**Background**

A components maker sells complete drives to builders of small positioning machines. It has its own winding, tooling and assembly lines. It needs a 200 W AC servo motor, delivered on a mounting bracket with a shaft coupling, to turn the ball screw of a horizontal machine axis. Machine builders compare such drives closely: this is a middle-priced product, and cost counts after accuracy and reliability. Volume is 20,000 a year.

**Goals**

- 0.637 N m continuous and 2.23 N m peak; 3000 rpm rated, 6000 rpm top.
- Position feedback of 20 bits a turn over a serial line.
- No backlash up to the ball screw, whose axis may lie 0.1 mm beside the motor's.
- The mounting face runs true to the shaft within 0.04 mm.

**Constraints**

- Supply: 200 V three-phase from a servo amplifier in a cabinet, which also holds the protection; 5 V for the feedback.
- Overall at most 140 x 70 x 80 mm and 1.5 kg.
- Motor face, so that the motor can be exchanged alone: 60 mm square, pilot 50 h7 x 3, four 5.5 mm holes on a 70 mm circle, plain shaft 14 h6 x 30.
- Shaft load: 245 N radial, 5 mm from the tip, and 74 N axial.
- Ball screw end: 6 mm, plain.
- Machine: a flat wall 32.5 mm from the shaft axis and parallel to it, with two M5 screws, 23 mm above and 26 mm below the axis. At least 8 mm of adjustment along the shaft.
- Cables: our six-way power plug and seven-way feedback plug, each held by two M2 screws, both on top.
- Continuous duty in air up to 40 °C. The machine carries heat away like an aluminium plate of 250 x 250 x 6 mm.
- IP65 with plugs fitted, except where the shaft comes out.
- Insulation to earth withstands a 1500 V test.

# The design

## What the axis asks of the shaft

Rated power is 0.637 N m x 314 rad/s = 200 W. The radial load acts 25 mm ahead of the flange face. With bearing centres 4 and 49.5 mm behind that face, the rear bearing carries 245 x 29 / 45.5 = 156 N and the front one 401 N. Bending in the 15 mm seat is at most 245 x 29 / 331 mm³ = 21 MPa, and even doubled for the shoulder's notch it stays far below the 250 MPa or so that C45 steel bears in endless bending.

## Main choices

| Choice | Taken | Alternative | Why it loses |
|---|---|---|---|
| Drive | Direct | Smaller motor, 2:1 gear | 12,000 rpm at the motor, and tooth play |
| Stator | Twelve separate teeth | One-piece ring, needle-wound | The slot opens only 1.7 mm, and the needle's path costs copper |
| Body | Extruded frame between end pieces | One cast can, flange and frame | 42.5 mm deep at 1.5° draft tapers 1.1 mm a side, on walls of 2 mm |
| Coupling | Two disc packs | One pack | It takes an angle but no parallel offset |

## Filling the 60 mm section

The mounting screws set the diameter. Their washers reach 4.6 mm from centres on a 35 mm radius, so the corners get channels of 5.5 mm radius round those centres. The channels come within 29.5 mm of the axis. A 2.0 mm wall leaves a bore of 54.92 mm and a 55 mm stator, shrunk in with 0.08 mm of grip. About 0.03 mm remains when the motor is 80 K warmer.

## Winding and rotor

Each tooth carries 88 turns of 0.37 mm wire: 9.5 mm² of copper in 13.2 mm² of coil section, or 72 %. At 45 %, a fair figure for needle winding, 55 turns would fit. The same torque would then take 1.6 times the current and 1.6 times the copper loss.

I estimate 0.43 N m/A warm. Then 1.6 A gives 0.69 N m before losses, and 5.8 A gives 2.49 N m before losses and saturation. At 6000 rpm the winding generates 0.43 x 628 / 3 = 90 V a phase, or 156 V between lines. Resistance adds up to 15 V at 1.6 A. The inductive drop, colder magnets and low mains are still to be worked out, so a margin below 200 V isn't shown.

Eight poles and twelve teeth cog every 15°. Two magnet rows staggered by 7.5° cancel the main part. The two rotor cores are the same piece: each one's peg enters the other's pit and sets the stagger. A 1.8 g magnet pulls outward with about 11 N at 6000 rpm, on 98 mm² of bond. That is 0.11 MPa, where a structural adhesive holds several MPa even hot, so no sleeve takes up the 0.5 mm air gap.

## Holding the face square

The front bearing, a 6202, locates the shaft. Its outer ring is bonded and clamped, so thrust cannot shift it. The rear one, a 6000, slides against two nested wave washers: 2 x 22 N/mm x 2.0 mm = 88 N. That exceeds the 74 N thrust, so at nominal size the shaft's play stays taken up. But 0.3 mm more room, or springs 16 % weak, would use up the difference: these tolerances must be added up before release.

Three spigots line up the bearings: flange in frame, terminal ring in frame, shield in terminal ring. Each is 0.01 mm under its seat. The terminal ring adds one joint to the chain, but it lets the power socket and its contacts be one moulding.

The errors of this chain add up: an estimated 6 motors in 100, or 1,200 a year, come out over 0.04 mm. Final test measures every motor and sends these to a lathe. There a collet holds the shaft still, the body turns about it on its own bearings, and a tool skims up to 0.1 mm off the mounting face. The tool stands where the gauge stood, so it cuts away the error that was measured. The face is measured again afterwards. A ring on the shaft keeps chips out of the bearing. The pilot then stands up to 3.1 mm high, and the bracket's recess is 3.5 mm deep.

## Voltage and heat

Slot liners run 1.8 mm past the stack over the insulators, which gives 2 mm of creepage from wire to iron. A ring-shaped board joins the coils in star. Epoxy, poured under vacuum, parts the coils, covers the joints and carries heat to the frame. Earth bypasses the board: one brass strap runs from the power socket to its own screw in the frame.

At 4 ohms a phase, copper loses 3 x 1.6² x 4 = 31 W cold and about 42 W hot. With iron losses I allow 50 W.

## Feedback

A reflective glass disc with 1024 lines, each divided into 1024 steps, gives 1,048,576 counts. A shim under its hub sets the optical gap. The board can shift 0.3 mm each way to find the best signal. The disc's angle to the poles is measured and stored, so the hub needs no key. The five-wire lead has a spare turn under the cover, which can then be lifted off before unplugging.

## Coupling and bracket

The pack centres lie 12 mm apart, so 0.1 mm of offset bends each by 0.48°. The motor shaft reaches into the 15 mm spacer bore with 0.5 mm of room, which keeps the coupling at 35 mm. The 6 mm bore is the hard one: at 0.12 friction, 2.23 N m needs 3.1 kN on each side. Both hubs have a relief hole and a second slit, so that one jaw can close.

The bracket is an L. Its plate takes the pilot; its leg runs forward beside the coupling, 3.5 mm clear. The 6 x 16 mm slots give 10 mm of travel. Strength is no issue: 245 N x 25 mm puts 28 MPa in the 12 mm of full plate beside the recess, and S235 yields at 235. But heat is: 50 W through 12 x 62 mm of steel, 17 mm long, costs up to 23 K, and half the thickness would double that. Aluminium would be cooler and lighter. I take steel for M5 threads that survive motor changes.

## Materials and processes at 20,000 a year

| Pieces | Material | Process and what it asks |
|---|---|---|
| Front flange, rear shield | Aluminium A380 | Die-cast; draft, 0.5 mm stock on seats |
| Frame | Aluminium 6063-T6 | Extruded, sawn, bored; constant section |
| Terminal ring, insulators, encoder holder | PPS-GF40 | Moulded; ring machined at both seats |
| Encoder cover, socket | PBT-GF30 V0 | Moulded; a slide for the cover's side pad |
| Laminations, 528 a motor | M400-50A | Progressive die; dimples lock the stacks |
| Power and earth contacts | Brass C260 | Stamped, bent, tinned |
| Shaft | Steel C45 | Turned; seats ground in one holding |
| Rotor cores; balance rings | Sintered steel; sintered stainless | Pressed, sintered, reamed |
| Bracket | Steel S235 | Forged near shape, milled |
| Hubs, spacer | Aluminium 7075-T6 | Turned, drilled, anodised |
| Coupling discs | Stainless 301 | Stamped from hard strip |

Bearings, magnets, code disc, wave washers, screws and O-ring are bought.

## Assembly and service

1. Wind the teeth, close them into a ring and shrink the frame on. Fit board and terminal ring, solder, and pot.
2. Press one balance ring and the cores on the shaft, bond the magnets, then press on the second ring and the rear bearing.
3. Fit the front bearing and its retainer in the flange, then press in the rotor.
4. Guide the stator over it. Add wave washers and shield, and tighten four M3 x 50 tie screws.
5. Fit code disc, holder and board, then the cover.
6. Measure the mounting face against the shaft, and if it is over 0.04 mm out, skim it and measure again. Screw the motor to the bracket and clamp on the coupling.

Four M5 screws free the motor once the coupling is loosened. Four cover screws open the encoder. The potted stator is replaced whole.

## Check against the brief

| Target | Verdict |
|---|---|
| 0.637 / 2.23 N m, 3000 / 6000 rpm | Not shown yet: 0.69 N m leaves 0.05 N m for losses, and 2.49 N m leaves 0.26 N m for losses and saturation, both on an estimated constant. Work these out, then test |
| 20 bits, serial | Resolution met by count: 10 bits from the lines, 10 from dividing them; signal to be tested |
| No backlash, 0.1 mm offset | Clamped and screwed throughout; disc life at 0.48° to be tested |
| Face true within 0.04 mm | Not on every motor as assembled: an estimated 6 in 100 fail and are sorted out at final test. On these 1,200 a year the mounting face is skimmed while the motor's body turns about its own shaft, and measured again, which costs each of them one more turning operation. The run-out that the skim leaves is to be tested |
| 200 V and 5 V supplies | Voltage margin at 6000 rpm open until all drops are summed; to be tested |
| 140 x 70 x 80 mm | Met: 124 x 62.5 x 72.5 |
| 1.5 kg | Met by estimate: 1.34 kg |
| Motor face, wall, plugs, 6 mm end | Sizes met; grip on the 6 mm end to be tested |
| 8 mm adjustment | Met: 10 mm |
| 245 N, 74 N | Shaft stress met; preload met at nominal size only; bearing life to be tested |
| Continuous duty at 40 °C | To be tested; about 115 °C in the winding, class B allows 130 |
| IP65 | To be tested; gasket squeezed 20 %, O-ring 23 %. The joints from flange to frame and from terminal ring to shield have no seal in the model yet, and need one |
| 1500 V | To be tested on every motor |
| Middle price, 20,000 a year | Not costed |

Weak spots: on the bare bracket in still air the winding would pass 130 °C, so the motor must then be derated. The output clamp should hold about 4 N m, but only with its bore inside 6.000 to 6.012 mm, so every bore is gauged. The 4 N m is an estimate: the force lost in bending the jaw needs a sum. The screw end's tolerance counts as much, and the buyer must be asked for it.

design.py (build123d, millimetres) builds the pieces and their assembly, and ends with product, the parts list, where each made piece names the folder of its shop programs. Its other words: bodies: what moves as one, the first standing still; joins: how the copies of a body hold; joints: a tree, each at 0 in the pose drawn; flexible: thin and springy; cables: drawn only; order: each copy with the way it comes from, and how far; show: about six seconds of the product at work; stands: false if it is held, hung or bolted down; mounted: what a wall, door or bench holds; part_of: the larger machine; in_place: wound, tied or threaded where it sits; yearly: how many are made in a year; spec: the ratings, loads, sizes and flows of such a product; drives: what moves each axis; tools: tool points with their payload; tolerances: datums, sizes and fits that matter, by piece. Part 1 of 2:

FILE: design.py
"""200 W AC servo motor, 60 mm frame, on an L-bracket, with a double-disc coupling."""

import functools
import math

from build123d import *


# The motor's pieces are drawn as seen from the rear: Z along the shaft toward the encoder, Y up.

# Threads: coarse pitch by diameter
PITCH = {2: 0.4, 2.5: 0.45, 3: 0.5, 4: 0.7, 5: 0.8}
DRILL_POINT = 118
PAN_HEAD = (5, 2.1)  # ISO 7045 M2.5: across, high

# Body section, shared by flange, frame, terminal ring, shield and cover
SIZE = 60
CHANNEL_R = 5.5  # the corner channels clear the mounting screws
FLAT = 19.25  # half the width of a side
EDGE_R = 0.8
MOULD_DRAFT = 0.6
CAST_DRAFT = 1.5
CORE_DRAFT = 3
MOULDED_FIT = 0.25
STOCK = 0.5  # on the machined faces of the die castings
SCREW_X, SCREW_Y = 16, 26.3  # tie screws at -X of each side, cover screws at +X
TIE_HOLE = 3.4

# Lengths along the shaft, from the flange face
FLANGE_L, FRAME_L, RING_L, SHIELD_L, GASKET_GAP, COVER_L = 9.5, 33, 9, 6, 0.8, 21.7
FRAME_Z = FLANGE_L
RING_Z = FRAME_Z + FRAME_L
SHIELD_Z = RING_Z + RING_L
ENCODER_Z = SHIELD_Z + SHIELD_L
COVER_Z = ENCODER_Z + GASKET_GAP

# Front flange: the 60 mm servo face, pilot 50 h7, four holes on a 70 circle
PILOT_D, PILOT_H = 50, 3
BOLT_CIRCLE, BOLT_HOLE = 70, 5.5
EAR_T, EAR_R = 6, 5.25
LEAD_IN = 0.4
SPIGOT_FIT = 0.01  # the body's three spigots line up the two bearings, and so set the shaft square to the flange
SPIGOT_H = 2
FRONT_BEARING = (15, 21.4, 35, 11)  # 6202: bore, inner ring, outside, width
FRONT_BEARING_Z = -1.5
LIP_HOLE, LIP_RELIEF_D, LIP_RELIEF = 18.5, 30, 0.3  # a sleeve backs the inner ring through it while the shaft is pressed in
FRONT_SEAT_FIT = 0.02  # 35 H7, for the retaining compound that bonds the outer ring
RETAINER_D, RETAINER_BORE, RETAINER_T = 50.4, 31, 1  # it clamps the outer ring against the lip
RETAINER_GRIP, RETAINER_FIT = 0.15, 0.2  # the ring stands so far proud of the screws' ribs, more than its width strays
RETAINER_SCREW_R, RETAINER_THREAD, RETAINER_RIB_W = 21.5, 4.6, 6  # the heads lie between two coils
RETAINER_Z = FRONT_BEARING_Z + FRONT_BEARING[3]
FRONT_BOSS_D, FRONT_BOSS_Z = 40, RETAINER_Z - RETAINER_GRIP
FLANGE_POCKET_D, FLANGE_POCKET_Z = 49.8, 2.5
TIE_THREAD = 6.2

# Frame
STATOR_D = 55
FRAME_BORE = STATOR_D - 0.08  # shrunk on; 0.03 of the grip is left when the motor is 80 K warmer
FRAME_SPREAD = 0.04  # the stator opens the bore's rear mouth so far, and the terminal ring's spigot is turned to suit
FRAME_STEP_D = 53.5  # takes the flange's spigot and stops the stator
PLUG_SCREW_X, PLUG_SCREW_Z, PLUG_SCREW_MOUTH = 8.3, 40.5, 2.4  # M2 for the power plug
PLUG_THREAD = 4.4  # through the wall, 3.8 of thread; the potting seals the inner end
EARTH_R, EARTH_ANGLE, EARTH_THREAD = 30, 60.5, 5.5
DOWEL_D, DOWEL_L, DOWEL_DEPTH = 2, 12, 9  # one dowel in the bore's wall clocks both the stator and the terminal ring
DOWEL_R, DOWEL_ANGLE = 27.9, 240  # behind the middle of a tooth

# Stator: 12 teeth, 88 turns of 0.37 wire on each, four coils a phase, in star
# 4 ohms a phase cold, 50 W lost at rated load: class B holds, at 115 C, with the bracket on a heat sink of 250 x 250 x 6 in air of 40 C
TEETH = 12
SHEET, SHEETS = 0.5, 44
STACK = SHEET * SHEETS
STACK_Z = 17.5
STATOR_BORE = 34
YOKE_Y, TOOTH_W = 24, 4.8
SHOE_W, SHOE_Y, SHOE_TIP_Y = 7.2, 18.1, 17.4
KEY_AT, KEY_R, KEY_PLAY = 26.1, 0.5, 0.03  # rib and groove on the yoke's ends
PEG_Y, PEG_L, PEG_W, PEG_H = 24.7, 2.4, 1.2, 1.5
DIMPLE_AT, DIMPLE_D, DIMPLE_H, DIMPLE_GRIP = [(-3.6, 25.6), (3.6, 25.6), (0, 20.5)], 1.2, 0.25, 0.02  # they lock each sheet to the next in the die
LINER_T, LINER_R = 0.2, 0.3
LINER_LAP = 1.8  # past each end of the stack, over the insulator: 2 of creepage from wire to iron
LINER_YOKE_X, LINER_SHOE_X = 6.35, 4.8
COIL_Y0, COIL_Y1 = SHOE_Y + LINER_T, YOKE_Y - LINER_T
COIL_TIERS = ((COIL_Y0, 2.15), (19.8, 2.5))  # start and depth: six layers of 13 turns and a seventh of 10; the turns are one solid
BRIDGE_R = 0.5
BRIDGE_H = LINER_LAP + BRIDGE_R
COIL_W, COIL_L = TOOTH_W + 2 * LINER_T, STACK + 2 * BRIDGE_H  # inside
BRIDGE_POCKET = (2.6, 3.6, 1.3)
GUIDE_T, OUTER_GUIDE_W, INNER_GUIDE_W = 0.9, 12.4, 8.4
GUIDE_H = BRIDGE_H + COIL_TIERS[-1][1]
BOARD_SEAT_H = GUIDE_H + 1  # the rear insulators carry the connection board 1 clear of the coils
FOOT_W, FOOT_H, FOOT_Y = 4, 1, 26.1
WIRE_D, LEAD_X, LEAD_OUT = 0.4, 2.3, 0.7  # both ends of a coil stand in grooves of the rear insulator, stripped and tinned
LEAD_Y = SHOE_Y - WIRE_D / 2
POST_W, POST_H = 1.5, 2.6  # the posts enter the board's notches before the wires reach their holes
POTTING_BORE, POTTING_REAR_BORE, POTTING_COVER, POTTING_Z = 34.2, 32.8, 0.4, 49.3

# Connection board
LINK_BOARD_D, LINK_BOARD_BORE, LINK_BOARD_T = 49, 34, 1.2
LINK_BOARD_Z = STACK_Z + STACK + BOARD_SEAT_H
LINK_BOARD_FLAT = 23  # it passes beside the socket's block, so that the stack's length may stray
POST_NOTCH_W, POST_NOTCH_Y = POST_W + 0.2, 18.5
LEAD_HOLE, CONTACT_HOLE = 0.8, 1.2
LEAD_ROOT_Z, LEAD_TIP_Z = STACK + BRIDGE_H + 1, STACK + BOARD_SEAT_H + LINK_BOARD_T + LEAD_OUT

RING_BORE, RING_WEB_BORE, RING_WEB = 54.6, 52.7, 2.6
RING_SEAT_D, RING_SEAT_DEPTH, RING_SEAT_W, RING_SEAT_GAP = 55, 1.8, 3, 26  # milled; it ends so many degrees each side of the socket
SOCKET_W, SOCKET_L, SOCKET_Z, SOCKET_FLOOR_Y = 16.4, 4, 48, 25
SOCKET_KEY_W, SOCKET_KEY_D = 1.2, 0.5
SOCKET_RIB_W, SOCKET_RIB_H = 0.8, 0.4  # on the floor: 2.5 of creepage from contact to contact
SOCKET_BLOCK_W, SOCKET_BLOCK_Y = 19.4, 23.5
SEAL_FACE_W, SEAL_FACE_DEPTH = 22, 0.2
EARTH_POCKET = 5.5
DOWEL_SLOT = DOWEL_D + 0.1
CORE_POCKET_D = 3.6
SCALLOP_X, SCALLOP_Y, SCALLOP_R = 10.4, 25.6, 2.3  # they keep the wall even

# Contacts: stamped blades, moulded into the terminal ring
CONTACTS, CONTACT_PITCH, CONTACT_W, CONTACT_T, CONTACT_TIP_Y = 6, 2.7, 1, 0.5, 28
CONTACT_Z = SOCKET_Z - RING_Z - CONTACT_T / 2
CONTACT_BEND, CONTACT_POINT = 0.5, 0.4
SHOULDER_W, SHOULDER_Y = 1.6, (24, 24.6)  # inside the socket's floor, where it takes the plug's push
TAIL_W, TAIL_Z = 0.75, LINK_BOARD_Z - 0.3 - RING_Z
SHORT_TAIL_Y, LONG_TAIL_Y = 21.9, 19.3  # V has the long one, so that the phases' lands lie 2.2 apart
STRAP_W, STRAP_ARM_R, STRAP_WEB_R, STRAP_EYE_D = 2.4, (23, 25), 26.3, 5  # the earth contact runs on in one piece to its screw in the frame

# Rear shield
REAR_BEARING = (10, 15.1, 26, 8)  # 6000
REAR_BEARING_Z = 45.5
WAVE_OD, WAVE_ID, WAVE_T, WAVES = 25.6, 21.4, 0.3, 2  # nested, each 3.2 high when free and 22 N/mm
WAVE_H = 1.5  # of both: 88 N of preload, against 74 N of rated thrust
WAVE_BITE = 0.2  # the crests stand this far into the bearing that they press on
REAR_BOSS_D, SHIELD_HOLE, SHIELD_WEB = 31, 9, 3
SHIELD_POCKET_D, SHIELD_SPIGOT_H = 50.6, 1.5
TIE_SEAT, TIE_NOTCH_R = 2, 3.2
COVER_THREAD = 4  # blind, as these screws stand outside the gasket
HOLDER_PILOT_D, HOLDER_PILOT_H = 35, 1

# Rotor: 8 poles in two staggered rows, air gap 0.5, inertia 0.25 kg cm2
POLES, STAGGER = 8, 7.5
CORE_D, CORE_BORE, CORE_L, CORE_LEAD_IN = 28, 16, STACK / 2, 0.6
RIB_W, RIB_H = 1.6, 0.6
CORE_PEG_R, CORE_PEG_D, CORE_PEG_H, CORE_PEG_DRAFT = 11, 2.6, 1.5, 8  # the cores lie face to face, each one's peg in the other's pit: that sets the stagger
MAGNET_T, MAGNET_EDGE, MAGNET_ARC, MAGNET_L = 2.5, 1.8, 37.5, 10.7
BALANCE_D, BALANCE_T = 32.5, 3.5  # two non-magnetic rings; the holes that balancing drills in them differ on each rotor and are left out
BOND = 0.03

# Shaft: end 14 h6 x 30, plain
SHAFT_D, SHAFT_OUT, SHAFT_CHAMFER = 14, 30, 0.6
SEAT_FIT, CORE_FIT = 0.008, 0.03
COLLAR_D, NECK_D, STUB_D = 19, 13, 8
SHAFT_END_Z, STUB_THREAD = 62, 6

# Encoder: reflective, 1024 lines of 1024 steps give 20 bits a turn
HUB_Z, HUB_D, HUB_FLANGE_D, HUB_FLANGE_T = 59, 14, 22, 1.5
HUB_FLATS, HUB_FLATS_L = 12, 3  # for the spanner that holds it while its screw is tightened
SHIM_BORE, SHIM_T = 4, 0.5  # chosen from 0.1 to 1, to bring the optical gap to 1.5
HUB_FLOOR_Z = SHAFT_END_Z + SHIM_T
DISC_D, DISC_BORE, DISC_T = 32, 12, 1
DISC_FLOAT = 0.1  # each way: the disc is centred by its track before its adhesive is cured
DISC_Z = HUB_FLOOR_Z + HUB_FLANGE_T
HOLDER_H, HOLDER_WALL, HOLDER_BOSS_D = 10, 1.5, 5.6
HOLDER_SCREW_R, HOLDER_SCREW_ANGLES, SMALL_HOLE = 20.5, (90, 210, 330), 2.7
BOARD_D, BOARD_BORE, BOARD_T, PEG_HOLE = 47, 8, 1.6, 2.1
BOARD_FLOAT = 0.3  # each way: the board is shifted to the best signal before its screws are tightened
BOARD_HOLE = 2.5 + 2 * BOARD_FLOAT
HOLDER_PEG_R, HOLDER_PEG_ANGLES, HOLDER_PEG_D = 19, (20, 180), PEG_HOLE - 2 * BOARD_FLOAT
BOARD_Z = ENCODER_Z + HOLDER_H
TRACK_R = 13.5  # the code track on the disc
HEADER_AT, HEADER_SIZE, HEADER_PITCH = (5, -13), (4.1, 9.5, 4.2), 1.25  # JST GH, five ways, side entry
PLUG_SIZE, PLUG_DEPTH, PLUG_PLAY = (5.7, 7.5, 3), 3.2, 0.1
BARB_SIZE, BARB_AT = (1, 2, 0.4), -2
LOOP_Z = 76  # the lead's slack lies between board and cover

# Encoder cover and its gasket
COVER_WALL, COVER_EDGE_R, COVER_END_R, COVER_RIM_R = 2, 2, 1, 0.5
COVER_ROOM_D, COVER_RIB = 51.6, 1.5
BAY_TIE_X, BAY_SCREW_X = 11.3, 12
COVER_INSIDE_R, BAY_R, CORNER_CORE_R = COVER_WALL / 2, 1.4, 1.1  # inside corners: at the floor and the steps, up the bays, up the blind cores
NOTCH_X, NOTCH_Y, NOTCH_R, NOTCH_Z = 11.5, 23.2, 3, 15.7
COVER_HOLE, STOP_D = 2.8, 5
GASKET_T, GASKET_BORE = 1, 47.5  # squeezed by 20 %, to GASKET_GAP
PAD_X, PAD_Z, PAD_SIZE, PAD_R = -9.3, 12.1, (19.4, 16.6), 3.2
PAD_TOP, PAD_SEAT, PAD_RIM_R, PAD_FOOT_R = 33, 32, 0.4, 0.6
ORING_ID, ORING_CORD, ORING_SEAT_D, ORING_SEAT = 8, 1.5, 11.3, 1.15
WELL_D, WELL_Y, WELL_OFFSET = 7.6, 29.5, 1.2
PILOT_HOLE, PILOT_DEPTH, SCREW_RIB_W = 1.3, 4.6, 3.4  # for the socket's screws

BASE_SIZE, BASE_R, BASE_T = (17.4, 14), 2.2, 2
TOWER_H, TOWER_Y, TOWER_X = 8, 2.9, 3.9
CORNER_X, CORNER_Y = 6.5, 4.8
MOUTH_SIZE, KEYWAY_X, KEYWAY_Y = (14, 3.4), (-2.8, 4), 5.6
END_SLOT_X, END_SLOT_SIZE = 7.8, (0.7, 2, 0.6)
PIP_AT, PIP_D, PIP_H = (2.4, -4.7), 2, 0.15
INSERT_D, INSERT_L = 3, 4
INSERT_INSET = 0.2  # from the corner's centre, for 0.8 of wall all round
PIN_W, PIN_T, PIN_L, PIN_TAIL, PIN_PITCH, PIN_ROW = 0.5, 0.3, 8, 1.5, 1.8, 2.8
PIN_SHOULDER_W, PIN_SHOULDER_L = 1, 0.6  # it anchors the pin in the moulding

# Rating label
LABEL_SIZE, LABEL_R, LABEL_T, LABEL_Z = (35, 20), 1, 0.1, 30

# Bracket, drawn in the product's directions about the motor's axis
BRACKET_SIZE, AXIS_HEIGHT = 62, 32.5
PLATE_T, LEG_T, LEG_L, LEG_CHAMFER = 10.5, 12, 42.5, 6
OPENING_D = 39
RECESS_D, RECESS_DEPTH = PILOT_D + 0.02, 3.5  # 50 H7
SLOT_W, SLOT_L, SLOT_Y, SLOT_PITCH = 6, 16, -27.3, 49
SPARE_AT = (-24.75, 17.3)  # M4
LEG_THREAD = 9

# Coupling: 34 x 35, bores 14 H7 and 6 H7
COUPLING_D, HUB_L, SPACER_L, SPACER_BORE = 34, 10, 9, 15
INPUT_BORE, OUTPUT_BORE, COUPLING_FACE_Z = SHAFT_D + 0.01, 6, -44
LEAF_T, LEAVES, LEAF_D, LEAF_BORE, LEAF_HOLE = 0.2, 3, 33.8, 15.5, 2.6
PAD_H, PAD_ARC, PAD_INNER_R, PAD_OUTER_R = 1.2, 40, 9.5, 16.7
PACK_GAP = 2 * PAD_H + LEAVES * LEAF_T
PACK_R, PACK_THREAD = 13, 4.1
HEAD_HOLE, HEAD_RECESS = 6.5, 1.8
COLLAR_OD, COLLAR_T = 5.8, 1
SLIT_W, SLIT_ANGLE = 1, 102
PAD_ANGLE, RELIEF_ANGLE, RELIEF_D = 24, -122, 3.3  # from the slit
OUTPUT_RELIEF_R = 9
INPUT_RELIEF_R = 11.5
TRIM_R, TRIM_ANGLE, TRIM_D, TRIM_DEPTH = 12, 78, 5.5, 8.1  # a blind hole behind the discs balances each hub with its screw to 0.3 g mm
CLAMP_X, CLAMP_Z, CLAMP_SEAT, CLAMP_HEAD_HOLE = 12, 4.4, 4, 6
BREAK = 0.3

LOW = (Align.CENTER, Align.CENTER, Align.MIN)
HIGH = (Align.CENTER, Align.CENTER, Align.MAX)


def polar(radius, angle):
    return radius * math.cos(math.radians(angle)), radius * math.sin(math.radians(angle))


def fourfold(x, y):
    return [(x, y), (-y, x), (-x, -y), (y, -x)]


def mirrored(points):
    """The other side of a symmetric outline, on the way back."""
    return [(-x, y) for x, y in points[::-1]]


def slope(angle):
    return math.tan(math.radians(angle))


BOLT_AT = [polar(BOLT_CIRCLE / 2, 45 + 90 * k) for k in range(4)]
TIE_AT = fourfold(-SCREW_X, SCREW_Y)
COVER_SCREW_AT = fourfold(SCREW_X, SCREW_Y)
HOLDER_SCREW_AT = [polar(HOLDER_SCREW_R, a) for a in HOLDER_SCREW_ANGLES]
HOLDER_PEG_AT = [polar(HOLDER_PEG_R, a) for a in HOLDER_PEG_ANGLES]
EARTH_AT = polar(EARTH_R, EARTH_ANGLE)
DOWEL_AT = polar(DOWEL_R, DOWEL_ANGLE)
SCALLOP_AT = [xy for side in (-1, 1) for xy in fourfold(side * SCALLOP_X, SCALLOP_Y)[1:]]
RETAINER_SCREW_ANGLES = [45 + 90 * k for k in range(4)]
RETAINER_SCREW_AT = [polar(RETAINER_SCREW_R, a) for a in RETAINER_SCREW_ANGLES]
TOOTH_TURNS = [k * 360 / TEETH for k in range(TEETH)]
LEAD_AT = [[polar(math.hypot(LEAD_X, LEAD_Y), turn + math.degrees(math.atan2(LEAD_Y, side * LEAD_X))) for side in (1, -1)] for turn in TOOTH_TURNS]
EARTH_X, W_X, V_X, U_X, *SPARE_X = [((CONTACTS - 1) / 2 - k) * CONTACT_PITCH for k in range(CONTACTS)]
SHORT_X = [W_X, U_X, *SPARE_X]
PHASE_AT = {"W": (W_X, SHORT_TAIL_Y), "V": (V_X, LONG_TAIL_Y), "U": (U_X, SHORT_TAIL_Y)}
SPARE_TAIL_AT = [(x, SHORT_TAIL_Y) for x in SPARE_X]
PIN_AT = [((k - 1.5) * PIN_PITCH, 0) for k in range(4)] + [((k - 1) * PIN_PITCH, PIN_ROW) for k in range(3)]
INSERT_AT = [(side * (CORNER_X - INSERT_INSET), side * (CORNER_Y - INSERT_INSET)) for side in (-1, 1)]
SOCKET_SCREW_AT = [(CORNER_X, -CORNER_Y), (-CORNER_X, CORNER_Y)]
PACK_AT = [polar(PACK_R, PAD_ANGLE + 90 * k) for k in range(4)]
BRACKET_MID = AXIS_HEIGHT - BRACKET_SIZE / 2
SLOT_Z = [-BRACKET_MID + side * SLOT_PITCH / 2 for side in (1, -1)]


# ---- Shared features

def section(edge_r=EDGE_R):
    """The body's outline: a square with four corner channels."""
    with BuildSketch() as outline:
        Rectangle(SIZE, SIZE)
        with Locations(*fourfold(FLAT + SIZE / 4, FLAT + SIZE / 4)):
            RectangleRounded(SIZE / 2, SIZE / 2, CHANNEL_R, mode=Mode.SUBTRACT)
        fillet([v for v in outline.vertices() if max(abs(v.X), abs(v.Y)) > SIZE / 2 - 0.01], edge_r)
    return outline.sketch


def drafted(sketch, length, angle):
    """A sketch extruded with draft: a positive angle narrows it on its way."""
    face = sketch.faces()[0]
    way = face.normal_at() * length
    prism = Solid.extrude(face, way)
    return prism.draft([f for f in prism.faces() if abs(f.normal_at().dot(way)) < 0.01], Plane(face.center(), z_dir=way), angle)


def turned(points, radius=0, rounded=()):
    """A solid of revolution about Z from (radius, z) points; the listed corners are rounded."""
    with BuildPart() as part:
        with BuildSketch(Plane.XZ) as profile:
            Polygon(*points, align=None)
            if radius:
                fillet([v for v in profile.vertices() if any(math.dist((v.X, v.Y), points[k]) < 0.001 for k in rounded)], radius)
        revolve(axis=Axis.Z)
    return part.part


def tube(outer, inner, length):
    return turned([(inner / 2, 0), (outer / 2, 0), (outer / 2, length), (inner / 2, length)])


def cored(d, length):
    """A moulded screw hole that stands on z = 0 and widens toward it."""
    return turned([(0, 0), (d / 2 + length * slope(MOULD_DRAFT), 0), (d / 2, length), (0, length)])


def drill_depth(d, thread):
    return thread + 1.6 * PITCH[d]


def tapped(d, thread):
    """A blind tapped hole that runs down from z = 0: the thread, and the core hole under it."""
    core = (d - PITCH[d]) / 2
    return turned([(0, 0), (d / 2, 0), (d / 2, -thread), (core, -thread), (core, -drill_depth(d, thread)), (0, -drill_depth(d, thread))])


def cast_boss(radius, foot, height):
    """A round boss with draft and a fillet at its foot."""
    root, sunk = radius + abs(height) * slope(CORE_DRAFT), foot - math.copysign(STOCK, height)
    return turned([(0, foot + height), (radius, foot + height), (root, foot), (root + 1, foot), (root + 1, sunk), (0, sunk)], 0.6, (2,))


def corner_notch(x, y, radius):
    """The outline of a recess that is open to one side and to the channel beside it."""
    with BuildSketch() as notch:
        with Locations((x + math.copysign(6, x), y + 6)):
            RectangleRounded(12, 12, radius)
    return notch.sketch


# ---- Housing

def flange_bay(wall, top):
    """One of the four cored bays round the bearing's boss, between two ribs for the retainer's screws."""
    with BuildPart() as bay:
        with BuildSketch(Plane.XY.offset(top)) as outline:
            Circle(wall)
            Circle(FRONT_BOSS_D / 2, mode=Mode.SUBTRACT)
            with Locations((RETAINER_RIB_W / 2, RETAINER_RIB_W / 2)):
                Rectangle(SIZE, SIZE, align=Align.MIN, mode=Mode.INTERSECT)
            fillet(outline.vertices(), 1.6)
        add(drafted(outline.sketch, FLANGE_POCKET_Z - top, CORE_DRAFT))
        fillet(bay.edges().group_by(Axis.Z)[0], 1)
    return bay.part


@functools.cache
def flange_casting():
    spigot, pocket = FRAME_STEP_D / 2 + STOCK, FLANGE_POCKET_D / 2
    seat, top, rim = FRONT_BEARING[2] / 2 - STOCK, FRONT_BOSS_Z + STOCK, FLANGE_L + SPIGOT_H + STOCK
    lip, wall = FRONT_BEARING_Z + STOCK, pocket - (rim - top) * slope(CORE_DRAFT)
    bay = flange_bay(wall, top)
    with BuildPart() as casting:
        with BuildSketch(Plane.XY.offset(-STOCK)) as ears:
            RectangleRounded(SIZE, SIZE, EAR_R)
        add(drafted(ears.sketch, EAR_T + STOCK, CAST_DRAFT))
        add(drafted(Plane.XY.offset(-STOCK) * section(), FLANGE_L + 2 * STOCK, CAST_DRAFT))
        add(cast_boss(PILOT_D / 2 + STOCK, -STOCK, -PILOT_H))
        add(cast_boss(spigot, FLANGE_L + STOCK, SPIGOT_H))
        add(turned([(0, top), (wall, top), (pocket, rim), (0, rim)]), mode=Mode.SUBTRACT)
        with PolarLocations(0, len(RETAINER_SCREW_ANGLES), RETAINER_SCREW_ANGLES[0]):
            add(bay, mode=Mode.SUBTRACT)
        add(turned([(0, top), (seat, top), (seat - (top - lip) * slope(2.5), lip), (LIP_HOLE / 2 - STOCK, lip),
                    (LIP_HOLE / 2 - STOCK - 0.2, -PILOT_H - STOCK), (0, -PILOT_H - STOCK)], 0.8, (2,)), mode=Mode.SUBTRACT)
        for x, y in BOLT_AT:
            with Locations((x, y, -STOCK)):
                Cone(BOLT_HOLE / 2 - 0.6, BOLT_HOLE / 2 - 0.2, EAR_T + STOCK, align=LOW, mode=Mode.SUBTRACT)
        for x, y in COVER_SCREW_AT:  # cores that keep the free corners thin
            with Locations((x * 0.97, y, FLANGE_L + STOCK)):
                Cone(CORE_POCKET_D / 2 - 0.3, CORE_POCKET_D / 2 + 0.2, FLANGE_L - FLANGE_POCKET_Z + STOCK, align=HIGH, mode=Mode.SUBTRACT)
    return casting.part


def flange_outside():
    """The turned outside of the flange, from the shaft opening to the end of the spigot."""
    pilot, spigot, step = PILOT_D / 2, (FRAME_STEP_D - SPIGOT_FIT) / 2, FLANGE_L + SPIGOT_H
    front = [(LIP_HOLE / 2, -PILOT_H), (pilot - LEAD_IN, -PILOT_H), (pilot, LEAD_IN - PILOT_H), (pilot, 0), (SIZE * 0.7, 0)]
    rear = [(SIZE * 0.7, FLANGE_L), (spigot, FLANGE_L), (spigot, step - LEAD_IN), (spigot - LEAD_IN, step)]
    return front, rear


def flange_bore():
    """The turned inside of the flange: the retainer's recess, the bearing's seat and the shaft opening."""
    recess, step = (RETAINER_D + RETAINER_FIT) / 2, FLANGE_L + SPIGOT_H
    seat, floor = (FRONT_BEARING[2] + FRONT_SEAT_FIT) / 2, FRONT_BEARING_Z
    return [(recess + BREAK, step), (recess, step - BREAK), (recess, FRONT_BOSS_Z), (seat + LEAD_IN, FRONT_BOSS_Z), (seat, FRONT_BOSS_Z - LEAD_IN), (seat, floor),
            (LIP_RELIEF_D / 2, floor), (LIP_RELIEF_D / 2 - 4 * LIP_RELIEF, floor - LIP_RELIEF), (LIP_HOLE / 2, floor - LIP_RELIEF)]


def make_front_flange():
    front, rear = flange_outside()
    with BuildPart() as flange:
        add(flange_casting())
        add(turned(front + rear + flange_bore()), mode=Mode.INTERSECT)
        with Locations(*BOLT_AT):
            Cylinder(BOLT_HOLE / 2, EAR_T, align=LOW, mode=Mode.SUBTRACT)
        tie_hole, retainer_hole = tapped(3, TIE_THREAD), tapped(2.5, RETAINER_THREAD)
        with Locations(*[(x, y, FLANGE_L) for x, y in TIE_AT]):
            add(tie_hole, mode=Mode.SUBTRACT)
        with Locations(*[(x, y, FRONT_BOSS_Z) for x, y in RETAINER_SCREW_AT]):
            add(retainer_hole, mode=Mode.SUBTRACT)
    return flange.part


def make_bearing_retainer():
    with BuildPart() as retainer:
        with BuildSketch():
            Circle(RETAINER_D / 2)
            Circle(RETAINER_BORE / 2, mode=Mode.SUBTRACT)
            with Locations(*RETAINER_SCREW_AT):
                Circle(SMALL_HOLE / 2, mode=Mode.SUBTRACT)
        extrude(amount=RETAINER_T)
    return retainer.part


def frame_bore():
    """The frame's bore, from the rear face to the front."""
    big, small, step = FRAME_BORE / 2, FRAME_STEP_D / 2, STACK_Z - FRAME_Z
    return [(big + LEAD_IN, FRAME_L), (big, FRAME_L - LEAD_IN), (big, step), (small, step), (small, LEAD_IN), (small + LEAD_IN, 0)]


def make_frame():
    earth_hole, pin = tapped(2.5, EARTH_THREAD), DOWEL_D / 2
    dowel_hole = turned([(0, 0), (pin, 0), (pin, -DOWEL_DEPTH), (0, -DOWEL_DEPTH - pin / slope(DRILL_POINT / 2))])
    with BuildPart() as frame:
        extrude(section(), FRAME_L)
        add(turned([(0, FRAME_L), *frame_bore(), (0, 0)]), mode=Mode.SUBTRACT)
        with Locations(*TIE_AT):
            Cylinder(TIE_HOLE / 2, FRAME_L, align=LOW, mode=Mode.SUBTRACT)
        with Locations(*[Location((side * PLUG_SCREW_X, SIZE / 2, PLUG_SCREW_Z - FRAME_Z), (-90, 0, 0)) for side in (-1, 1)]):
            CounterSinkHole(2 / 2, PLUG_SCREW_MOUTH / 2, PLUG_THREAD, 90)  # M2
        with Locations((*EARTH_AT, FRAME_L)):
            add(earth_hole, mode=Mode.SUBTRACT)
        with Locations((*DOWEL_AT, FRAME_L)):
            add(dowel_hole, mode=Mode.SUBTRACT)
    return frame.part


def power_socket_room():
    """The power socket's recess, with a key at each end and a rib between each two contacts."""
    floor = Plane((0, SOCKET_FLOOR_Y, SOCKET_Z - RING_Z), x_dir=(1, 0, 0), z_dir=(0, 1, 0))
    with BuildPart() as room:
        with BuildSketch(floor, mode=Mode.PRIVATE) as recess:
            Rectangle(SOCKET_W, SOCKET_L - 0.1)
            with GridLocations(SOCKET_W, 1, 2, 1):
                Rectangle(2 * SOCKET_KEY_D, SOCKET_KEY_W, mode=Mode.SUBTRACT)
        add(drafted(recess.sketch, SIZE / 2 - SOCKET_FLOOR_Y, -MOULD_DRAFT))
        with BuildSketch(floor):
            with GridLocations(CONTACT_PITCH, 1, CONTACTS - 1, 1):
                Rectangle(SOCKET_RIB_W, SOCKET_L + 1)
        extrude(amount=SOCKET_RIB_H, mode=Mode.SUBTRACT)
    return room.part


def ring_window(radius, angle, width):
    """A notch in the terminal ring's wall, open to the bore, round the earth screw or the dowel."""
    with BuildSketch() as window:
        with Locations(Location(polar(radius - 2.5, angle), angle)):
            SlotCenterToCenter(5, width)
    return window.sketch


def ring_spigot(stock=0):
    """The spigot that centres the terminal ring in the frame, from its end to the joint face."""
    spigot = (FRAME_BORE + FRAME_SPREAD - SPIGOT_FIT) / 2 + stock
    return [(spigot - BREAK, -SPIGOT_H), (spigot, BREAK - SPIGOT_H), (spigot, 0)]


def ring_moulding(stock):
    web, tie_hole, contacts = RING_WEB_BORE / 2, cored(TIE_HOLE, RING_L), ring_contacts()
    with BuildPart() as ring:
        add(drafted(section(), RING_L, MOULD_DRAFT))
        add(turned([(0, -SPIGOT_H), *ring_spigot(stock), (0, 0)]))
        with Locations((0, 0, -SPIGOT_H)):
            Cone(web + 0.05, web, SPIGOT_H + RING_WEB, align=LOW, mode=Mode.SUBTRACT)
        with BuildSketch(Plane.XY.offset(RING_L)) as bore:
            Circle(RING_BORE / 2)
            with Locations((0, SOCKET_BLOCK_Y + 5)):
                Rectangle(SOCKET_BLOCK_W, 10, mode=Mode.SUBTRACT)
            with Locations(*SCALLOP_AT):
                Circle(SCALLOP_R)
        add(drafted(bore.sketch, RING_WEB - RING_L, MOULD_DRAFT), mode=Mode.SUBTRACT)
        with Locations(*[Location((x, y, RING_L), (180, 0, 0)) for x, y in TIE_AT]):
            add(tie_hole, mode=Mode.SUBTRACT)
        for x, y in COVER_SCREW_AT[1::2]:  # cores that keep the free corners thin
            with Locations((x * 0.97, y * 0.99, RING_L)):
                Cone(CORE_POCKET_D / 2, CORE_POCKET_D / 2 + 0.1, RING_L - 2, align=HIGH, mode=Mode.SUBTRACT)
        add(drafted(Plane.XY.offset(RING_L) * ring_window(EARTH_R, EARTH_ANGLE, EARTH_POCKET), -RING_L - SPIGOT_H, MOULD_DRAFT), mode=Mode.SUBTRACT)
        add(drafted(Plane.XY.offset(-SPIGOT_H) * ring_window(DOWEL_R + BREAK, DOWEL_ANGLE, DOWEL_SLOT - 2 * SPIGOT_H * slope(MOULD_DRAFT)), RING_L + SPIGOT_H, -MOULD_DRAFT), mode=Mode.SUBTRACT)
        with Locations(Location((0, SIZE / 2 - SEAL_FACE_DEPTH / 2, 0), (MOULD_DRAFT, 0, 0))):
            Box(SEAL_FACE_W, 1, 3 * RING_L, align=(Align.CENTER, Align.MIN, Align.CENTER), mode=Mode.SUBTRACT)
        add(power_socket_room(), mode=Mode.SUBTRACT)
        add(contacts, mode=Mode.SUBTRACT)
    return ring.part


@functools.cache
def make_terminal_ring():
    middle = (RING_SEAT_D - RING_SEAT_W) / 2
    with BuildPart() as ring:
        add(ring_moulding(0))
        with BuildSketch(Plane.XY.offset(RING_L)):  # the seat that centres the rear shield
            Circle(RING_SEAT_D / 2)
            Polygon((0, 0), polar(SIZE, 90 - RING_SEAT_GAP), polar(SIZE, 90 + RING_SEAT_GAP), align=None, mode=Mode.SUBTRACT)
            with Locations(*[polar(middle, 90 + side * RING_SEAT_GAP) for side in (-1, 1)]):
                Circle(RING_SEAT_W / 2)
        extrude(amount=-RING_SEAT_DEPTH, mode=Mode.SUBTRACT)
    return ring.part


@functools.cache
def shield_casting():
    nose = REAR_BEARING_Z - SHIELD_Z - STOCK
    floor = REAR_BEARING_Z + REAR_BEARING[3] + WAVE_H - SHIELD_Z - STOCK
    seat, boss, pocket, web = REAR_BEARING[2] / 2 - STOCK, REAR_BOSS_D / 2, SHIELD_POCKET_D / 2, SHIELD_L - SHIELD_WEB
    rim, top, lean = -SHIELD_SPIGOT_H - STOCK, SHIELD_L + HOLDER_PILOT_H + STOCK, slope(CORE_DRAFT)
    with BuildPart() as casting:
        add(drafted(Plane.XY.offset(-STOCK) * section(), SHIELD_L + 2 * STOCK, CAST_DRAFT))
        with Locations((0, 0, rim)):
            Cone(RING_SEAT_D / 2 + STOCK, RING_SEAT_D / 2 + STOCK + 0.1, SHIELD_SPIGOT_H, align=LOW)
        with Locations((0, 0, nose)):
            Cylinder(boss + 1, -nose, align=LOW)
        with Locations((0, 0, SHIELD_L + STOCK)):
            Cone(HOLDER_PILOT_D / 2 + STOCK + 0.1, HOLDER_PILOT_D / 2 + STOCK, HOLDER_PILOT_H, align=LOW)
        deep = (web - nose) * lean
        add(turned([(boss - deep / 2, nose), (boss + deep / 2, web), (pocket - deep, web), (pocket, nose)], 1, (1, 2)), mode=Mode.SUBTRACT)
        for x, y in HOLDER_SCREW_AT:
            with Locations((x, y, STOCK)):
                Cone(HOLDER_BOSS_D / 2 - 0.2, HOLDER_BOSS_D / 2, web - STOCK, align=LOW)
        add(turned([(0, nose), (seat, nose), (seat - (floor - nose) * lean, floor), (SHIELD_HOLE / 2 - STOCK, floor),
                    (SHIELD_HOLE / 2 - STOCK - 0.3, top), (0, top)], 0.8, (2,)), mode=Mode.SUBTRACT)
        with BuildSketch(Plane.XY.offset(STOCK)) as gap:  # the spigot is left out behind the power socket
            Circle(RING_SEAT_D / 2 + STOCK + 0.2)
            with Locations((0, SOCKET_BLOCK_Y - STOCK)):
                Rectangle(SOCKET_BLOCK_W + 5, SIZE / 4, align=(Align.CENTER, Align.MIN), mode=Mode.INTERSECT)
        add(drafted(gap.sketch, rim - STOCK, -CORE_DRAFT), mode=Mode.SUBTRACT)
        notch = drafted(Plane.XY.offset(TIE_SEAT) * corner_notch(TIE_NOTCH_R - SCREW_X, SCREW_Y - TIE_NOTCH_R, TIE_NOTCH_R), SHIELD_L, -CORE_DRAFT)
        with PolarLocations(0, 4):
            add(notch, mode=Mode.SUBTRACT)
    return casting.part


def shield_outside():
    """The turned outside of the shield, from the bearing boss round to the shaft opening."""
    spigot, pilot, nose, top = (RING_SEAT_D - SPIGOT_FIT) / 2, (HOLDER_PILOT_D - MOULDED_FIT) / 2, REAR_BEARING_Z - SHIELD_Z, SHIELD_L + HOLDER_PILOT_H
    front = [(REAR_BOSS_D / 2 + 3, nose), (REAR_BOSS_D / 2 + 3, -SHIELD_SPIGOT_H), (spigot - LEAD_IN, -SHIELD_SPIGOT_H), (spigot, LEAD_IN - SHIELD_SPIGOT_H), (spigot, 0), (SIZE * 0.62, 0)]
    rear = [(SIZE * 0.62, SHIELD_L), (pilot, SHIELD_L), (pilot, top - BREAK), (pilot - BREAK, top), (SHIELD_HOLE / 2, top)]
    return front, rear


def shield_bore():
    """The turned inside of the shield, from the boss to the shaft opening: the bearing slides in it."""
    seat, nose = REAR_BEARING[2] / 2 + 0.01, REAR_BEARING_Z - SHIELD_Z
    floor = nose + REAR_BEARING[3] + WAVE_H
    return [(seat + LEAD_IN, nose), (seat, nose + LEAD_IN), (seat, floor), (SHIELD_HOLE / 2, floor)]


def make_rear_shield():
    (front, rear), blind = shield_outside(), tapped(2.5, COVER_THREAD)
    with BuildPart() as shield:
        add(shield_casting())
        add(turned(front + rear + shield_bore()[::-1]), mode=Mode.INTERSECT)
        with Locations(*TIE_AT):
            Cylinder(TIE_HOLE / 2, TIE_SEAT, align=LOW, mode=Mode.SUBTRACT)
        with Locations(*[(x, y, SHIELD_L) for x, y in COVER_SCREW_AT]):
            add(blind, mode=Mode.SUBTRACT)
        with Locations(*HOLDER_SCREW_AT):
            Cylinder(2.5 / 2, SHIELD_L, align=LOW, mode=Mode.SUBTRACT)  # M2.5
    return shield.part


def rounded_core(sketch, depth, radius):
    """A drafted core that stands on z = 0, with its end's edges rounded."""
    with BuildPart() as core:
        add(drafted(sketch, depth, MOULD_DRAFT))
        fillet(core.edges().group_by(Axis.Z)[-1], radius)
    return core.part


@functools.cache
def cover_room():
    """The cover's inside: a round chamber with four bays, a step under each screw's notch, and a blind core behind each tie screw."""
    reach, depth = SIZE / 2 - COVER_WALL, COVER_L - COVER_WALL
    with BuildSketch() as chamber:
        Circle(COVER_ROOM_D / 2)
        with PolarLocations(0, 4):
            with Locations(((BAY_SCREW_X - BAY_TIE_X) / 2, reach / 2)):
                RectangleRounded(BAY_SCREW_X + BAY_TIE_X, reach, BAY_R)
        fillet([v for v in chamber.vertices() if abs(math.hypot(v.X, v.Y) - COVER_ROOM_D / 2) < 0.01], 1)
    with BuildSketch() as dome:
        add(chamber.sketch)
        with PolarLocations(0, 4):
            with Locations((NOTCH_X + NOTCH_R, NOTCH_Y + 2 * NOTCH_R)):
                SlotCenterToCenter(2 * NOTCH_R, 2 * (NOTCH_R + COVER_WALL), rotation=90, mode=Mode.SUBTRACT)
        fillet([v for v in dome.vertices() if min(v.distance_to(old) for old in chamber.vertices()) > 0.01 and chamber.wire().distance_to(v) < 0.01], BAY_R)
    with BuildSketch() as core:
        with Locations((-BAY_TIE_X - COVER_RIB, reach)):
            Rectangle(FLAT - COVER_WALL - BAY_TIE_X - COVER_RIB, 10, align=Align.MAX)
        Circle(COVER_ROOM_D / 2 + COVER_RIB, mode=Mode.SUBTRACT)
        fillet(core.vertices(), CORNER_CORE_R)
    x, y = SOCKET_SCREW_AT[1]
    with BuildSketch(Plane.XY.offset(depth)) as rib:  # it keeps this socket screw's hole blind
        with Locations((PAD_X - x, PAD_SEAT - PILOT_DEPTH - 1)):
            Rectangle(SCREW_RIB_W, COVER_WALL, align=(Align.CENTER, Align.MIN))
    under_steps, between_steps = rounded_core(chamber.sketch, NOTCH_Z - COVER_WALL, COVER_INSIDE_R), rounded_core(dome.sketch, depth, COVER_INSIDE_R)
    corner = rounded_core(core.sketch, depth, COVER_RIB / 2)
    with BuildPart() as room:
        add([under_steps, between_steps])
        add(drafted(rib.sketch, PAD_Z + y - SCREW_RIB_W / 2 - depth, MOULD_DRAFT), mode=Mode.SUBTRACT)
        with PolarLocations(0, 4):
            add(corner)
    return room.part


def pad_plane(y):
    """A plane on the cover's socket pad, with the socket's own X and Y."""
    return Plane((PAD_X, y, PAD_Z), x_dir=(-1, 0, 0), z_dir=(0, 1, 0))


def pad_room():
    """The seat of the encoder socket, its O-ring's recess, the well for its leads and two screw holes that end outside the sealed room."""
    with BuildPart() as room:
        with BuildSketch(pad_plane(PAD_SEAT)):
            RectangleRounded(BASE_SIZE[0] + 0.2, BASE_SIZE[1] + 0.2, BASE_R + 0.1)
        extrude(amount=PAD_TOP - PAD_SEAT)
        with Locations(pad_plane(PAD_SEAT).location):
            with Locations((0, WELL_OFFSET)):
                Cylinder(ORING_SEAT_D / 2, ORING_SEAT, align=HIGH)
                Cylinder(WELL_D / 2, PAD_SEAT - WELL_Y, align=HIGH)
            with Locations(*SOCKET_SCREW_AT):
                Cylinder(PILOT_HOLE / 2, PILOT_DEPTH, align=HIGH)
        with BuildSketch(pad_plane(WELL_Y)):
            with Locations((0, WELL_OFFSET)):
                Circle(WELL_D / 2)
            with Locations((BAY_TIE_X + PAD_X - 0.3, 0)):
                Rectangle(WELL_D, 2 * WELL_D, align=(Align.MIN, Align.CENTER), mode=Mode.SUBTRACT)
        extrude(amount=-COVER_WALL - 0.5)
    return room.part


def make_encoder_cover():
    screw_hole = cored(COVER_HOLE, NOTCH_Z + GASKET_GAP)
    with BuildPart() as cover:
        add(drafted(section(COVER_EDGE_R), COVER_L, MOULD_DRAFT))
        fillet(cover.edges().group_by(Axis.Z)[-1], COVER_END_R)
        fillet(cover.edges().group_by(Axis.Z)[0], COVER_RIM_R)
        notch = drafted(Plane.XY.offset(NOTCH_Z) * corner_notch(NOTCH_X, NOTCH_Y, NOTCH_R), COVER_L / 2, -1)
        with PolarLocations(0, 4):
            add(notch, mode=Mode.SUBTRACT)
        with BuildSketch(pad_plane(SIZE / 2 - COVER_WALL)) as pad:
            RectangleRounded(*PAD_SIZE, PAD_R)
        add(drafted(pad.sketch, PAD_TOP - SIZE / 2 + COVER_WALL, MOULD_DRAFT))
        fillet(cover.edges(Select.NEW), PAD_FOOT_R)
        fillet(cover.edges().group_by(Axis.Y)[-1], PAD_RIM_R)
        add(cover_room(), mode=Mode.SUBTRACT)
        add(pad_room(), mode=Mode.SUBTRACT)
        with Locations(*COVER_SCREW_AT):
            Cylinder(STOP_D / 2, GASKET_GAP, align=HIGH)  # stops that set the gasket's squeeze
        with Locations(*[(x, y, -GASKET_GAP) for x, y in COVER_SCREW_AT]):
            add(screw_hole, mode=Mode.SUBTRACT)
    return cover.part


def make_cover_gasket():
    with BuildPart() as gasket:
        with BuildSketch():
            add(offset(section(COVER_EDGE_R), -BREAK, mode=Mode.PRIVATE))
            Circle(GASKET_BORE / 2, mode=Mode.SUBTRACT)
            notch = corner_notch(SCREW_X - STOP_D / 2 - 0.2, SCREW_Y - STOP_D / 2 - 0.2, STOP_D / 2 + 0.2)
            with PolarLocations(0, 4):
                add(notch, mode=Mode.SUBTRACT)
        extrude(amount=GASKET_T)
    return gasket.part


def make_encoder_socket():
    half_x, half_y, pin = BASE_SIZE[0] / 2, BASE_SIZE[1] / 2, make_encoder_pin()
    with BuildPart() as socket:
        with BuildSketch():
            RectangleRounded(*BASE_SIZE, BASE_R)
        extrude(amount=BASE_T)
        with BuildSketch(Plane.XY.offset(BASE_T)) as tower:
            RectangleRounded(*BASE_SIZE, BASE_R)
            with Locations((-TOWER_X, -TOWER_Y)):
                Rectangle(2 * half_x, half_y, align=(Align.MIN, Align.MAX), mode=Mode.SUBTRACT)
            with Locations((-TOWER_X, TOWER_Y)):
                Rectangle(half_x, half_y, align=(Align.MAX, Align.MIN), mode=Mode.SUBTRACT)
            fillet([v for v in tower.vertices() if abs(v.X + TOWER_X) < 0.01 or abs(abs(v.Y) - TOWER_Y) < 0.01], 0.4)
        add(drafted(tower.sketch, TOWER_H - BASE_T, MOULD_DRAFT))
        with BuildSketch(Plane.XY.offset(TOWER_H)) as mouth:
            Rectangle(*MOUTH_SIZE)
            with Locations((KEYWAY_X[0], 0)):
                Rectangle(KEYWAY_X[1] - KEYWAY_X[0], KEYWAY_Y, align=Align.MIN)
        add(drafted(mouth.sketch, BASE_T - TOWER_H, MOULD_DRAFT), mode=Mode.SUBTRACT)
        with Locations((0, 0, TOWER_H)):
            with GridLocations(2 * END_SLOT_X, 1, 2, 1):
                Box(*END_SLOT_SIZE, align=HIGH, mode=Mode.SUBTRACT)
            with Locations(*INSERT_AT):
                Cylinder(INSERT_D / 2, INSERT_L + 1.5, align=HIGH, mode=Mode.SUBTRACT)
        with Locations(*SOCKET_SCREW_AT):
            Cylinder(0.95, BASE_T, align=LOW, mode=Mode.SUBTRACT)
        with Locations((*PIP_AT, BASE_T)):
            Cylinder(PIP_D / 2, PIP_H, align=LOW)
        with Locations(*[(x, y, -PIN_TAIL) for x, y in PIN_AT]):
            add(pin, mode=Mode.SUBTRACT)
    return socket.part


def pin_outline():
    half, shoulder, under = PIN_W / 2, PIN_SHOULDER_W / 2, PIN_TAIL + (BASE_T - PIN_SHOULDER_L) / 2
    side = [(half, 0), (half, under), (shoulder, under), (shoulder, under + PIN_SHOULDER_L), (half, under + PIN_SHOULDER_L), (half, PIN_L - CONTACT_POINT), (half / 2, PIN_L)]
    return side + mirrored(side)

def make_encoder_pin():
    with BuildPart() as pin:
        with BuildSketch(Plane.XZ):
            Polygon(*pin_outline(), align=None)
        extrude(amount=PIN_T / 2, both=True)
    return pin.part


def make_label():
    with BuildPart() as label:
        with BuildSketch():
            RectangleRounded(*LABEL_SIZE, LABEL_R)
        extrude(amount=LABEL_T)
    return label.part


# ---- Stator: each tooth is drawn about the motor's axis, standing along +Y

@functools.cache
def tooth_outline():
    half, outer = 180 / TEETH, STATOR_D / 2
    with BuildSketch() as tooth:
        Polygon((TOOTH_W / 2, YOKE_Y), (YOKE_Y * slope(half), YOKE_Y), polar(SIZE, 90 - half), polar(SIZE, 90 + half), (-YOKE_Y * slope(half), YOKE_Y), (-TOOTH_W / 2, YOKE_Y),
                (-TOOTH_W / 2, SHOE_Y), (-SHOE_W / 2, SHOE_TIP_Y), (-SHOE_W / 2, 0), (SHOE_W / 2, 0), (SHOE_W / 2, SHOE_TIP_Y), (TOOTH_W / 2, SHOE_Y), align=None)
        Circle(outer, mode=Mode.INTERSECT)
        Circle(STATOR_BORE / 2, mode=Mode.SUBTRACT)
        fillet(tooth.vertices(), SHEET / 2)
        with Locations(polar(KEY_AT, 90 + half)):
            Circle(KEY_R)
        with Locations(polar(KEY_AT, 90 - half)):
            Circle(KEY_R + KEY_PLAY, mode=Mode.SUBTRACT)
        with Locations((0, DOWEL_R)):  # the groove for the frame's dowel
            Circle(DOWEL_D / 2 + KEY_PLAY, mode=Mode.SUBTRACT)
    return tooth.sketch


@functools.cache
def make_lamination():
    with BuildPart() as lamination:
        with BuildSketch():
            add(tooth_outline())
            with Locations((0, PEG_Y)):
                SlotOverall(PEG_L, PEG_W, rotation=90, mode=Mode.SUBTRACT)
        extrude(amount=SHEET)
        with Locations(*DIMPLE_AT):
            Cylinder((DIMPLE_D - DIMPLE_GRIP) / 2, DIMPLE_H, align=LOW, mode=Mode.SUBTRACT)
            with Locations((0, 0, SHEET)):
                Cylinder(DIMPLE_D / 2, DIMPLE_H, align=LOW)
    return lamination.part


def end_cap(inner_guide_h):
    """An insulator's bridge and guides lie flush with the slot's walls, so that the liners run on over them."""
    with BuildPart() as cap:
        with BuildSketch(Plane.XZ.offset(-SHOE_Y)) as bridge:
            Rectangle(TOOTH_W, BRIDGE_H, align=(Align.CENTER, Align.MIN))
            fillet(bridge.vertices().group_by(Axis.Y)[-1], BRIDGE_R)
        extrude(amount=SHOE_Y - YOKE_Y)
        with Locations((0, (SHOE_Y + YOKE_Y) / 2)):
            Box(*BRIDGE_POCKET, align=LOW, mode=Mode.SUBTRACT)
        for y, wide, high in ((YOKE_Y + GUIDE_T / 2, OUTER_GUIDE_W, GUIDE_H), (SHOE_Y - GUIDE_T / 2, INNER_GUIDE_W, inner_guide_h)):
            with Locations((0, y)):
                Box(wide, GUIDE_T, BRIDGE_H, align=LOW)
            with BuildSketch(Plane.XY.offset(BRIDGE_H)):
                with Locations((0, y)):
                    Rectangle(wide, GUIDE_T)
            extrude(amount=high - BRIDGE_H, taper=MOULD_DRAFT)
        with Locations((0, YOKE_Y)):
            Box(FOOT_W, FOOT_Y - YOKE_Y, FOOT_H, align=(Align.CENTER, Align.MIN, Align.MIN))
        with BuildSketch():
            with Locations((0, PEG_Y)):
                SlotOverall(PEG_L - 0.1, PEG_W - 0.1, rotation=90)
        extrude(amount=-PEG_H)
    return cap.part


@functools.cache
def make_insulator():
    return end_cap(GUIDE_H)


@functools.cache
def make_lead_insulator():
    cap, half = end_cap(BOARD_SEAT_H), POST_W / 2
    with BuildPart() as insulator:
        add(cap)
        with BuildSketch(Plane.XY.offset(BRIDGE_H)):  # grooves for the wire's ends
            with Locations(*[(side * LEAD_X, SHOE_Y) for side in (-1, 1)]):
                SlotCenterToCenter(WIRE_D, WIRE_D + 0.02, rotation=90)
        extrude(amount=BOARD_SEAT_H, mode=Mode.SUBTRACT)
        with BuildSketch(Plane.XZ.offset(GUIDE_T / 2 - SHOE_Y)):  # the post, with its lead-in
            side = [(half, BOARD_SEAT_H), (half, BOARD_SEAT_H + POST_H - 2 * BREAK), (half - BREAK, BOARD_SEAT_H + POST_H)]
            Polygon(*side, *mirrored(side), align=None)
        extrude(amount=GUIDE_T / 2 - 0.05, both=True)
    return insulator.part


def liner_outline(inset):
    with BuildSketch() as outline:
        with Locations((TOOTH_W / 2 + inset, (SHOE_Y + YOKE_Y) / 2)):
            RectangleRounded(10, YOKE_Y - SHOE_Y - 2 * inset, LINER_R + LINER_T - inset, align=(Align.MIN, Align.CENTER))
    return outline.sketch


@functools.cache
def make_liner():
    with BuildPart() as liner:
        with BuildSketch(Plane.XY.offset(-LINER_LAP)):
            add(liner_outline(0))
            add(liner_outline(LINER_T), mode=Mode.SUBTRACT)
            Polygon((0, 0), (LINER_SHOE_X, 0), (LINER_SHOE_X, COIL_Y0 + 1), (LINER_YOKE_X, COIL_Y1 - 1), (LINER_YOKE_X, SIZE), (0, SIZE), align=None, mode=Mode.INTERSECT)
        extrude(amount=STACK + 2 * LINER_LAP)
    return liner.part


def winding_outline(y, depth):
    """The outside of the turns that lie so deep on a tooth, at a height y."""
    with BuildSketch(Plane((0, y, STACK / 2), x_dir=(1, 0, 0), z_dir=(0, 1, 0))) as outline:
        RectangleRounded(COIL_W + 2 * depth, COIL_L + 2 * depth, BRIDGE_R + depth)
    return outline.sketch


@functools.cache
def make_coil():
    with BuildPart() as coil:
        for y, depth in COIL_TIERS:
            extrude(winding_outline(y, depth), COIL_Y1 - y)
        extrude(winding_outline(COIL_Y0, 0), COIL_Y1 - COIL_Y0, mode=Mode.SUBTRACT)
        for face in (coil.faces().sort_by(Axis.Y)[0], coil.faces().sort_by(Axis.Y)[-1]):
            chamfer([e for e in coil.edges() if abs(e.center().Y - face.center().Y) < 0.001 and abs(e.center().X) < COIL_W / 2 + 0.01 and abs(e.center().Z - STACK / 2) < COIL_L / 2 + 0.01], LINER_R)
        for x in (-LEAD_X, LEAD_X):  # start and finish of the wire, with a sharp bend
            with BuildLine():
                Polyline((x, LEAD_Y, LEAD_TIP_Z), (x, LEAD_Y, LEAD_ROOT_Z), (x, COIL_Y0 + 1, LEAD_ROOT_Z))
            with BuildSketch(Plane((x, LEAD_Y, LEAD_TIP_Z))):
                Circle(WIRE_D / 2)
            sweep(transition=Transition.RIGHT)
    return coil.part


def tooth_places():
    """Where the front and the rear insulator, and the two liners, lie on a tooth."""
    flipped = Rot(0, 180, 0)
    return [flipped, Pos(0, 0, STACK)], [Pos(), Pos(0, 0, STACK) * flipped]


def tooth_room():
    """The room that a wound tooth takes in the resin, which also fills every chink within it."""
    (front, rear), _ = tooth_places()
    ends = [front * make_insulator(), rear * make_lead_insulator()]
    with BuildPart() as room:
        for y, depth in ((SHOE_Y, COIL_TIERS[0][1]), COIL_TIERS[1]):
            extrude(winding_outline(y, depth), YOKE_Y - y)
        for y, reach in ((SHOE_Y, LINER_SHOE_X), (COIL_Y1, LINER_YOKE_X)):
            with Locations((0, y + LINER_T / 2, -LINER_LAP)):
                Box(2 * reach, LINER_T, STACK + 2 * LINER_LAP, align=LOW)
        add(ends)
        with Locations(*[(x, SHOE_Y - WIRE_D, STACK + BRIDGE_H) for x in (-LEAD_X, LEAD_X)]):
            Box(WIRE_D + 0.1, WIRE_D + 0.1, LEAD_TIP_Z - STACK - BRIDGE_H, align=(Align.CENTER, Align.MIN, Align.MIN))
        with Locations(*[(x, y, STACK) for x, y in DIMPLE_AT]):
            Cylinder(DIMPLE_D / 2, DIMPLE_H, align=LOW)
    return room.part


def make_potting():
    """Poured last, under vacuum, round a mandrel: it parts the coils, covers every live joint and carries the heat to the frame."""
    bore, neck, nose, ring_z, top = POTTING_BORE / 2, POTTING_REAR_BORE / 2, -GUIDE_H - POTTING_COVER, RING_Z - STACK_Z, POTTING_Z - STACK_Z
    wall, tooth = RING_BORE / 2 + 0.1, tooth_room()
    earth_screw = [Pos(*EARTH_AT, CONTACT_T) * Cylinder(SMALL_WASHER[0] / 2, SMALL_WASHER[2] + PAN_HEAD[1], align=LOW), Pos(*EARTH_AT) * Cylinder(SMALL_HOLE / 2, CONTACT_T, align=LOW)]
    buried = [make_terminal_ring(), *ring_contacts(), *earth_screw, Pos(*DOWEL_AT, -DOWEL_DEPTH) * make_dowel()]
    with BuildPart() as potting:
        add(turned([(bore, nose), (FRAME_STEP_D / 2, nose), (FRAME_STEP_D / 2, 0), (bore, 0)]))
        add(turned([(bore, STACK), (FRAME_BORE / 2, STACK), (FRAME_BORE / 2, ring_z - SPIGOT_H), (wall, ring_z - SPIGOT_H), (wall, top), (neck, top), (neck, STACK + GUIDE_H), (bore, STACK + GUIDE_H)]))
        with BuildSketch():  # it fills all that the coils leave of each slot
            with PolarLocations(0, TEETH, start_angle=180 / TEETH):
                with Locations((0, bore + 0.1)):
                    Rectangle(0.24, YOKE_Y - bore, align=(Align.CENTER, Align.MIN))
        extrude(amount=STACK)
        with BuildSketch(Plane.XY.offset(ring_z)):
            add(ring_window(EARTH_R, EARTH_ANGLE, EARTH_POCKET + BREAK))
            add(ring_window(DOWEL_R + BREAK, DOWEL_ANGLE, DOWEL_SLOT + BREAK))
            with Locations(*SCALLOP_AT):
                Circle(SCALLOP_R + BREAK / 2)
        extrude(amount=top - ring_z)
        for piece in buried:
            with Locations((0, 0, ring_z)):
                add(piece, mode=Mode.SUBTRACT)
        extrude(Plane.XY.offset(LINK_BOARD_Z - STACK_Z) * link_board_outline(), LINK_BOARD_T, mode=Mode.SUBTRACT)
        with PolarLocations(0, TEETH):
            add(tooth, mode=Mode.SUBTRACT)
    return potting.solids().sort_by(SortBy.VOLUME)[-1]


def link_board_outline():
    with BuildSketch() as outline:
        Circle(LINK_BOARD_D / 2)
        with Locations((0, LINK_BOARD_FLAT)):
            Rectangle(SIZE, SIZE, align=(Align.CENTER, Align.MIN), mode=Mode.SUBTRACT)
        Circle(LINK_BOARD_BORE / 2, mode=Mode.SUBTRACT)
        with PolarLocations(POST_NOTCH_Y, TEETH):
            RectangleRounded(4, POST_NOTCH_W, 0.5, align=(Align.MAX, Align.CENTER), mode=Mode.SUBTRACT)
    return outline.sketch


@functools.cache
def make_connection_board():
    with BuildPart() as board:
        with BuildSketch():
            add(link_board_outline())
            with Locations(*[at for pair in LEAD_AT for at in pair]):
                Circle(LEAD_HOLE / 2, mode=Mode.SUBTRACT)
            with Locations(*PHASE_AT.values(), *SPARE_TAIL_AT):
                Circle(CONTACT_HOLE / 2, mode=Mode.SUBTRACT)
        extrude(amount=LINK_BOARD_T)
    return board.part


# ---- Contacts: drawn as they lie in the terminal ring, whose front face is z = 0

def blade_side():
    """One edge of a blade, from its shoulder to its tip."""
    half, shoulder, (under, over) = CONTACT_W / 2, SHOULDER_W / 2, SHOULDER_Y
    return [(shoulder, under), (shoulder, over), (half, over), (half, CONTACT_TIP_Y - CONTACT_POINT), (half / 2, CONTACT_TIP_Y)]


def tail_side():
    """One edge of a tail, from its point upward."""
    return [(TAIL_W / 4, TAIL_Z), (TAIL_W / 2, TAIL_Z + CONTACT_POINT), (TAIL_W / 2, CONTACT_Z - CONTACT_BEND)]


def quarter_bend(plane, width):
    """A right-angle bend in the contact strip, about the plane's normal, from its X to its Y."""
    with BuildPart() as bend:
        with BuildSketch(plane):
            Circle(CONTACT_BEND + CONTACT_T)
            Circle(CONTACT_BEND, mode=Mode.SUBTRACT)
            Rectangle(SIZE, SIZE, align=Align.MIN, mode=Mode.INTERSECT)
        extrude(amount=width / 2, both=True)
    return bend.part
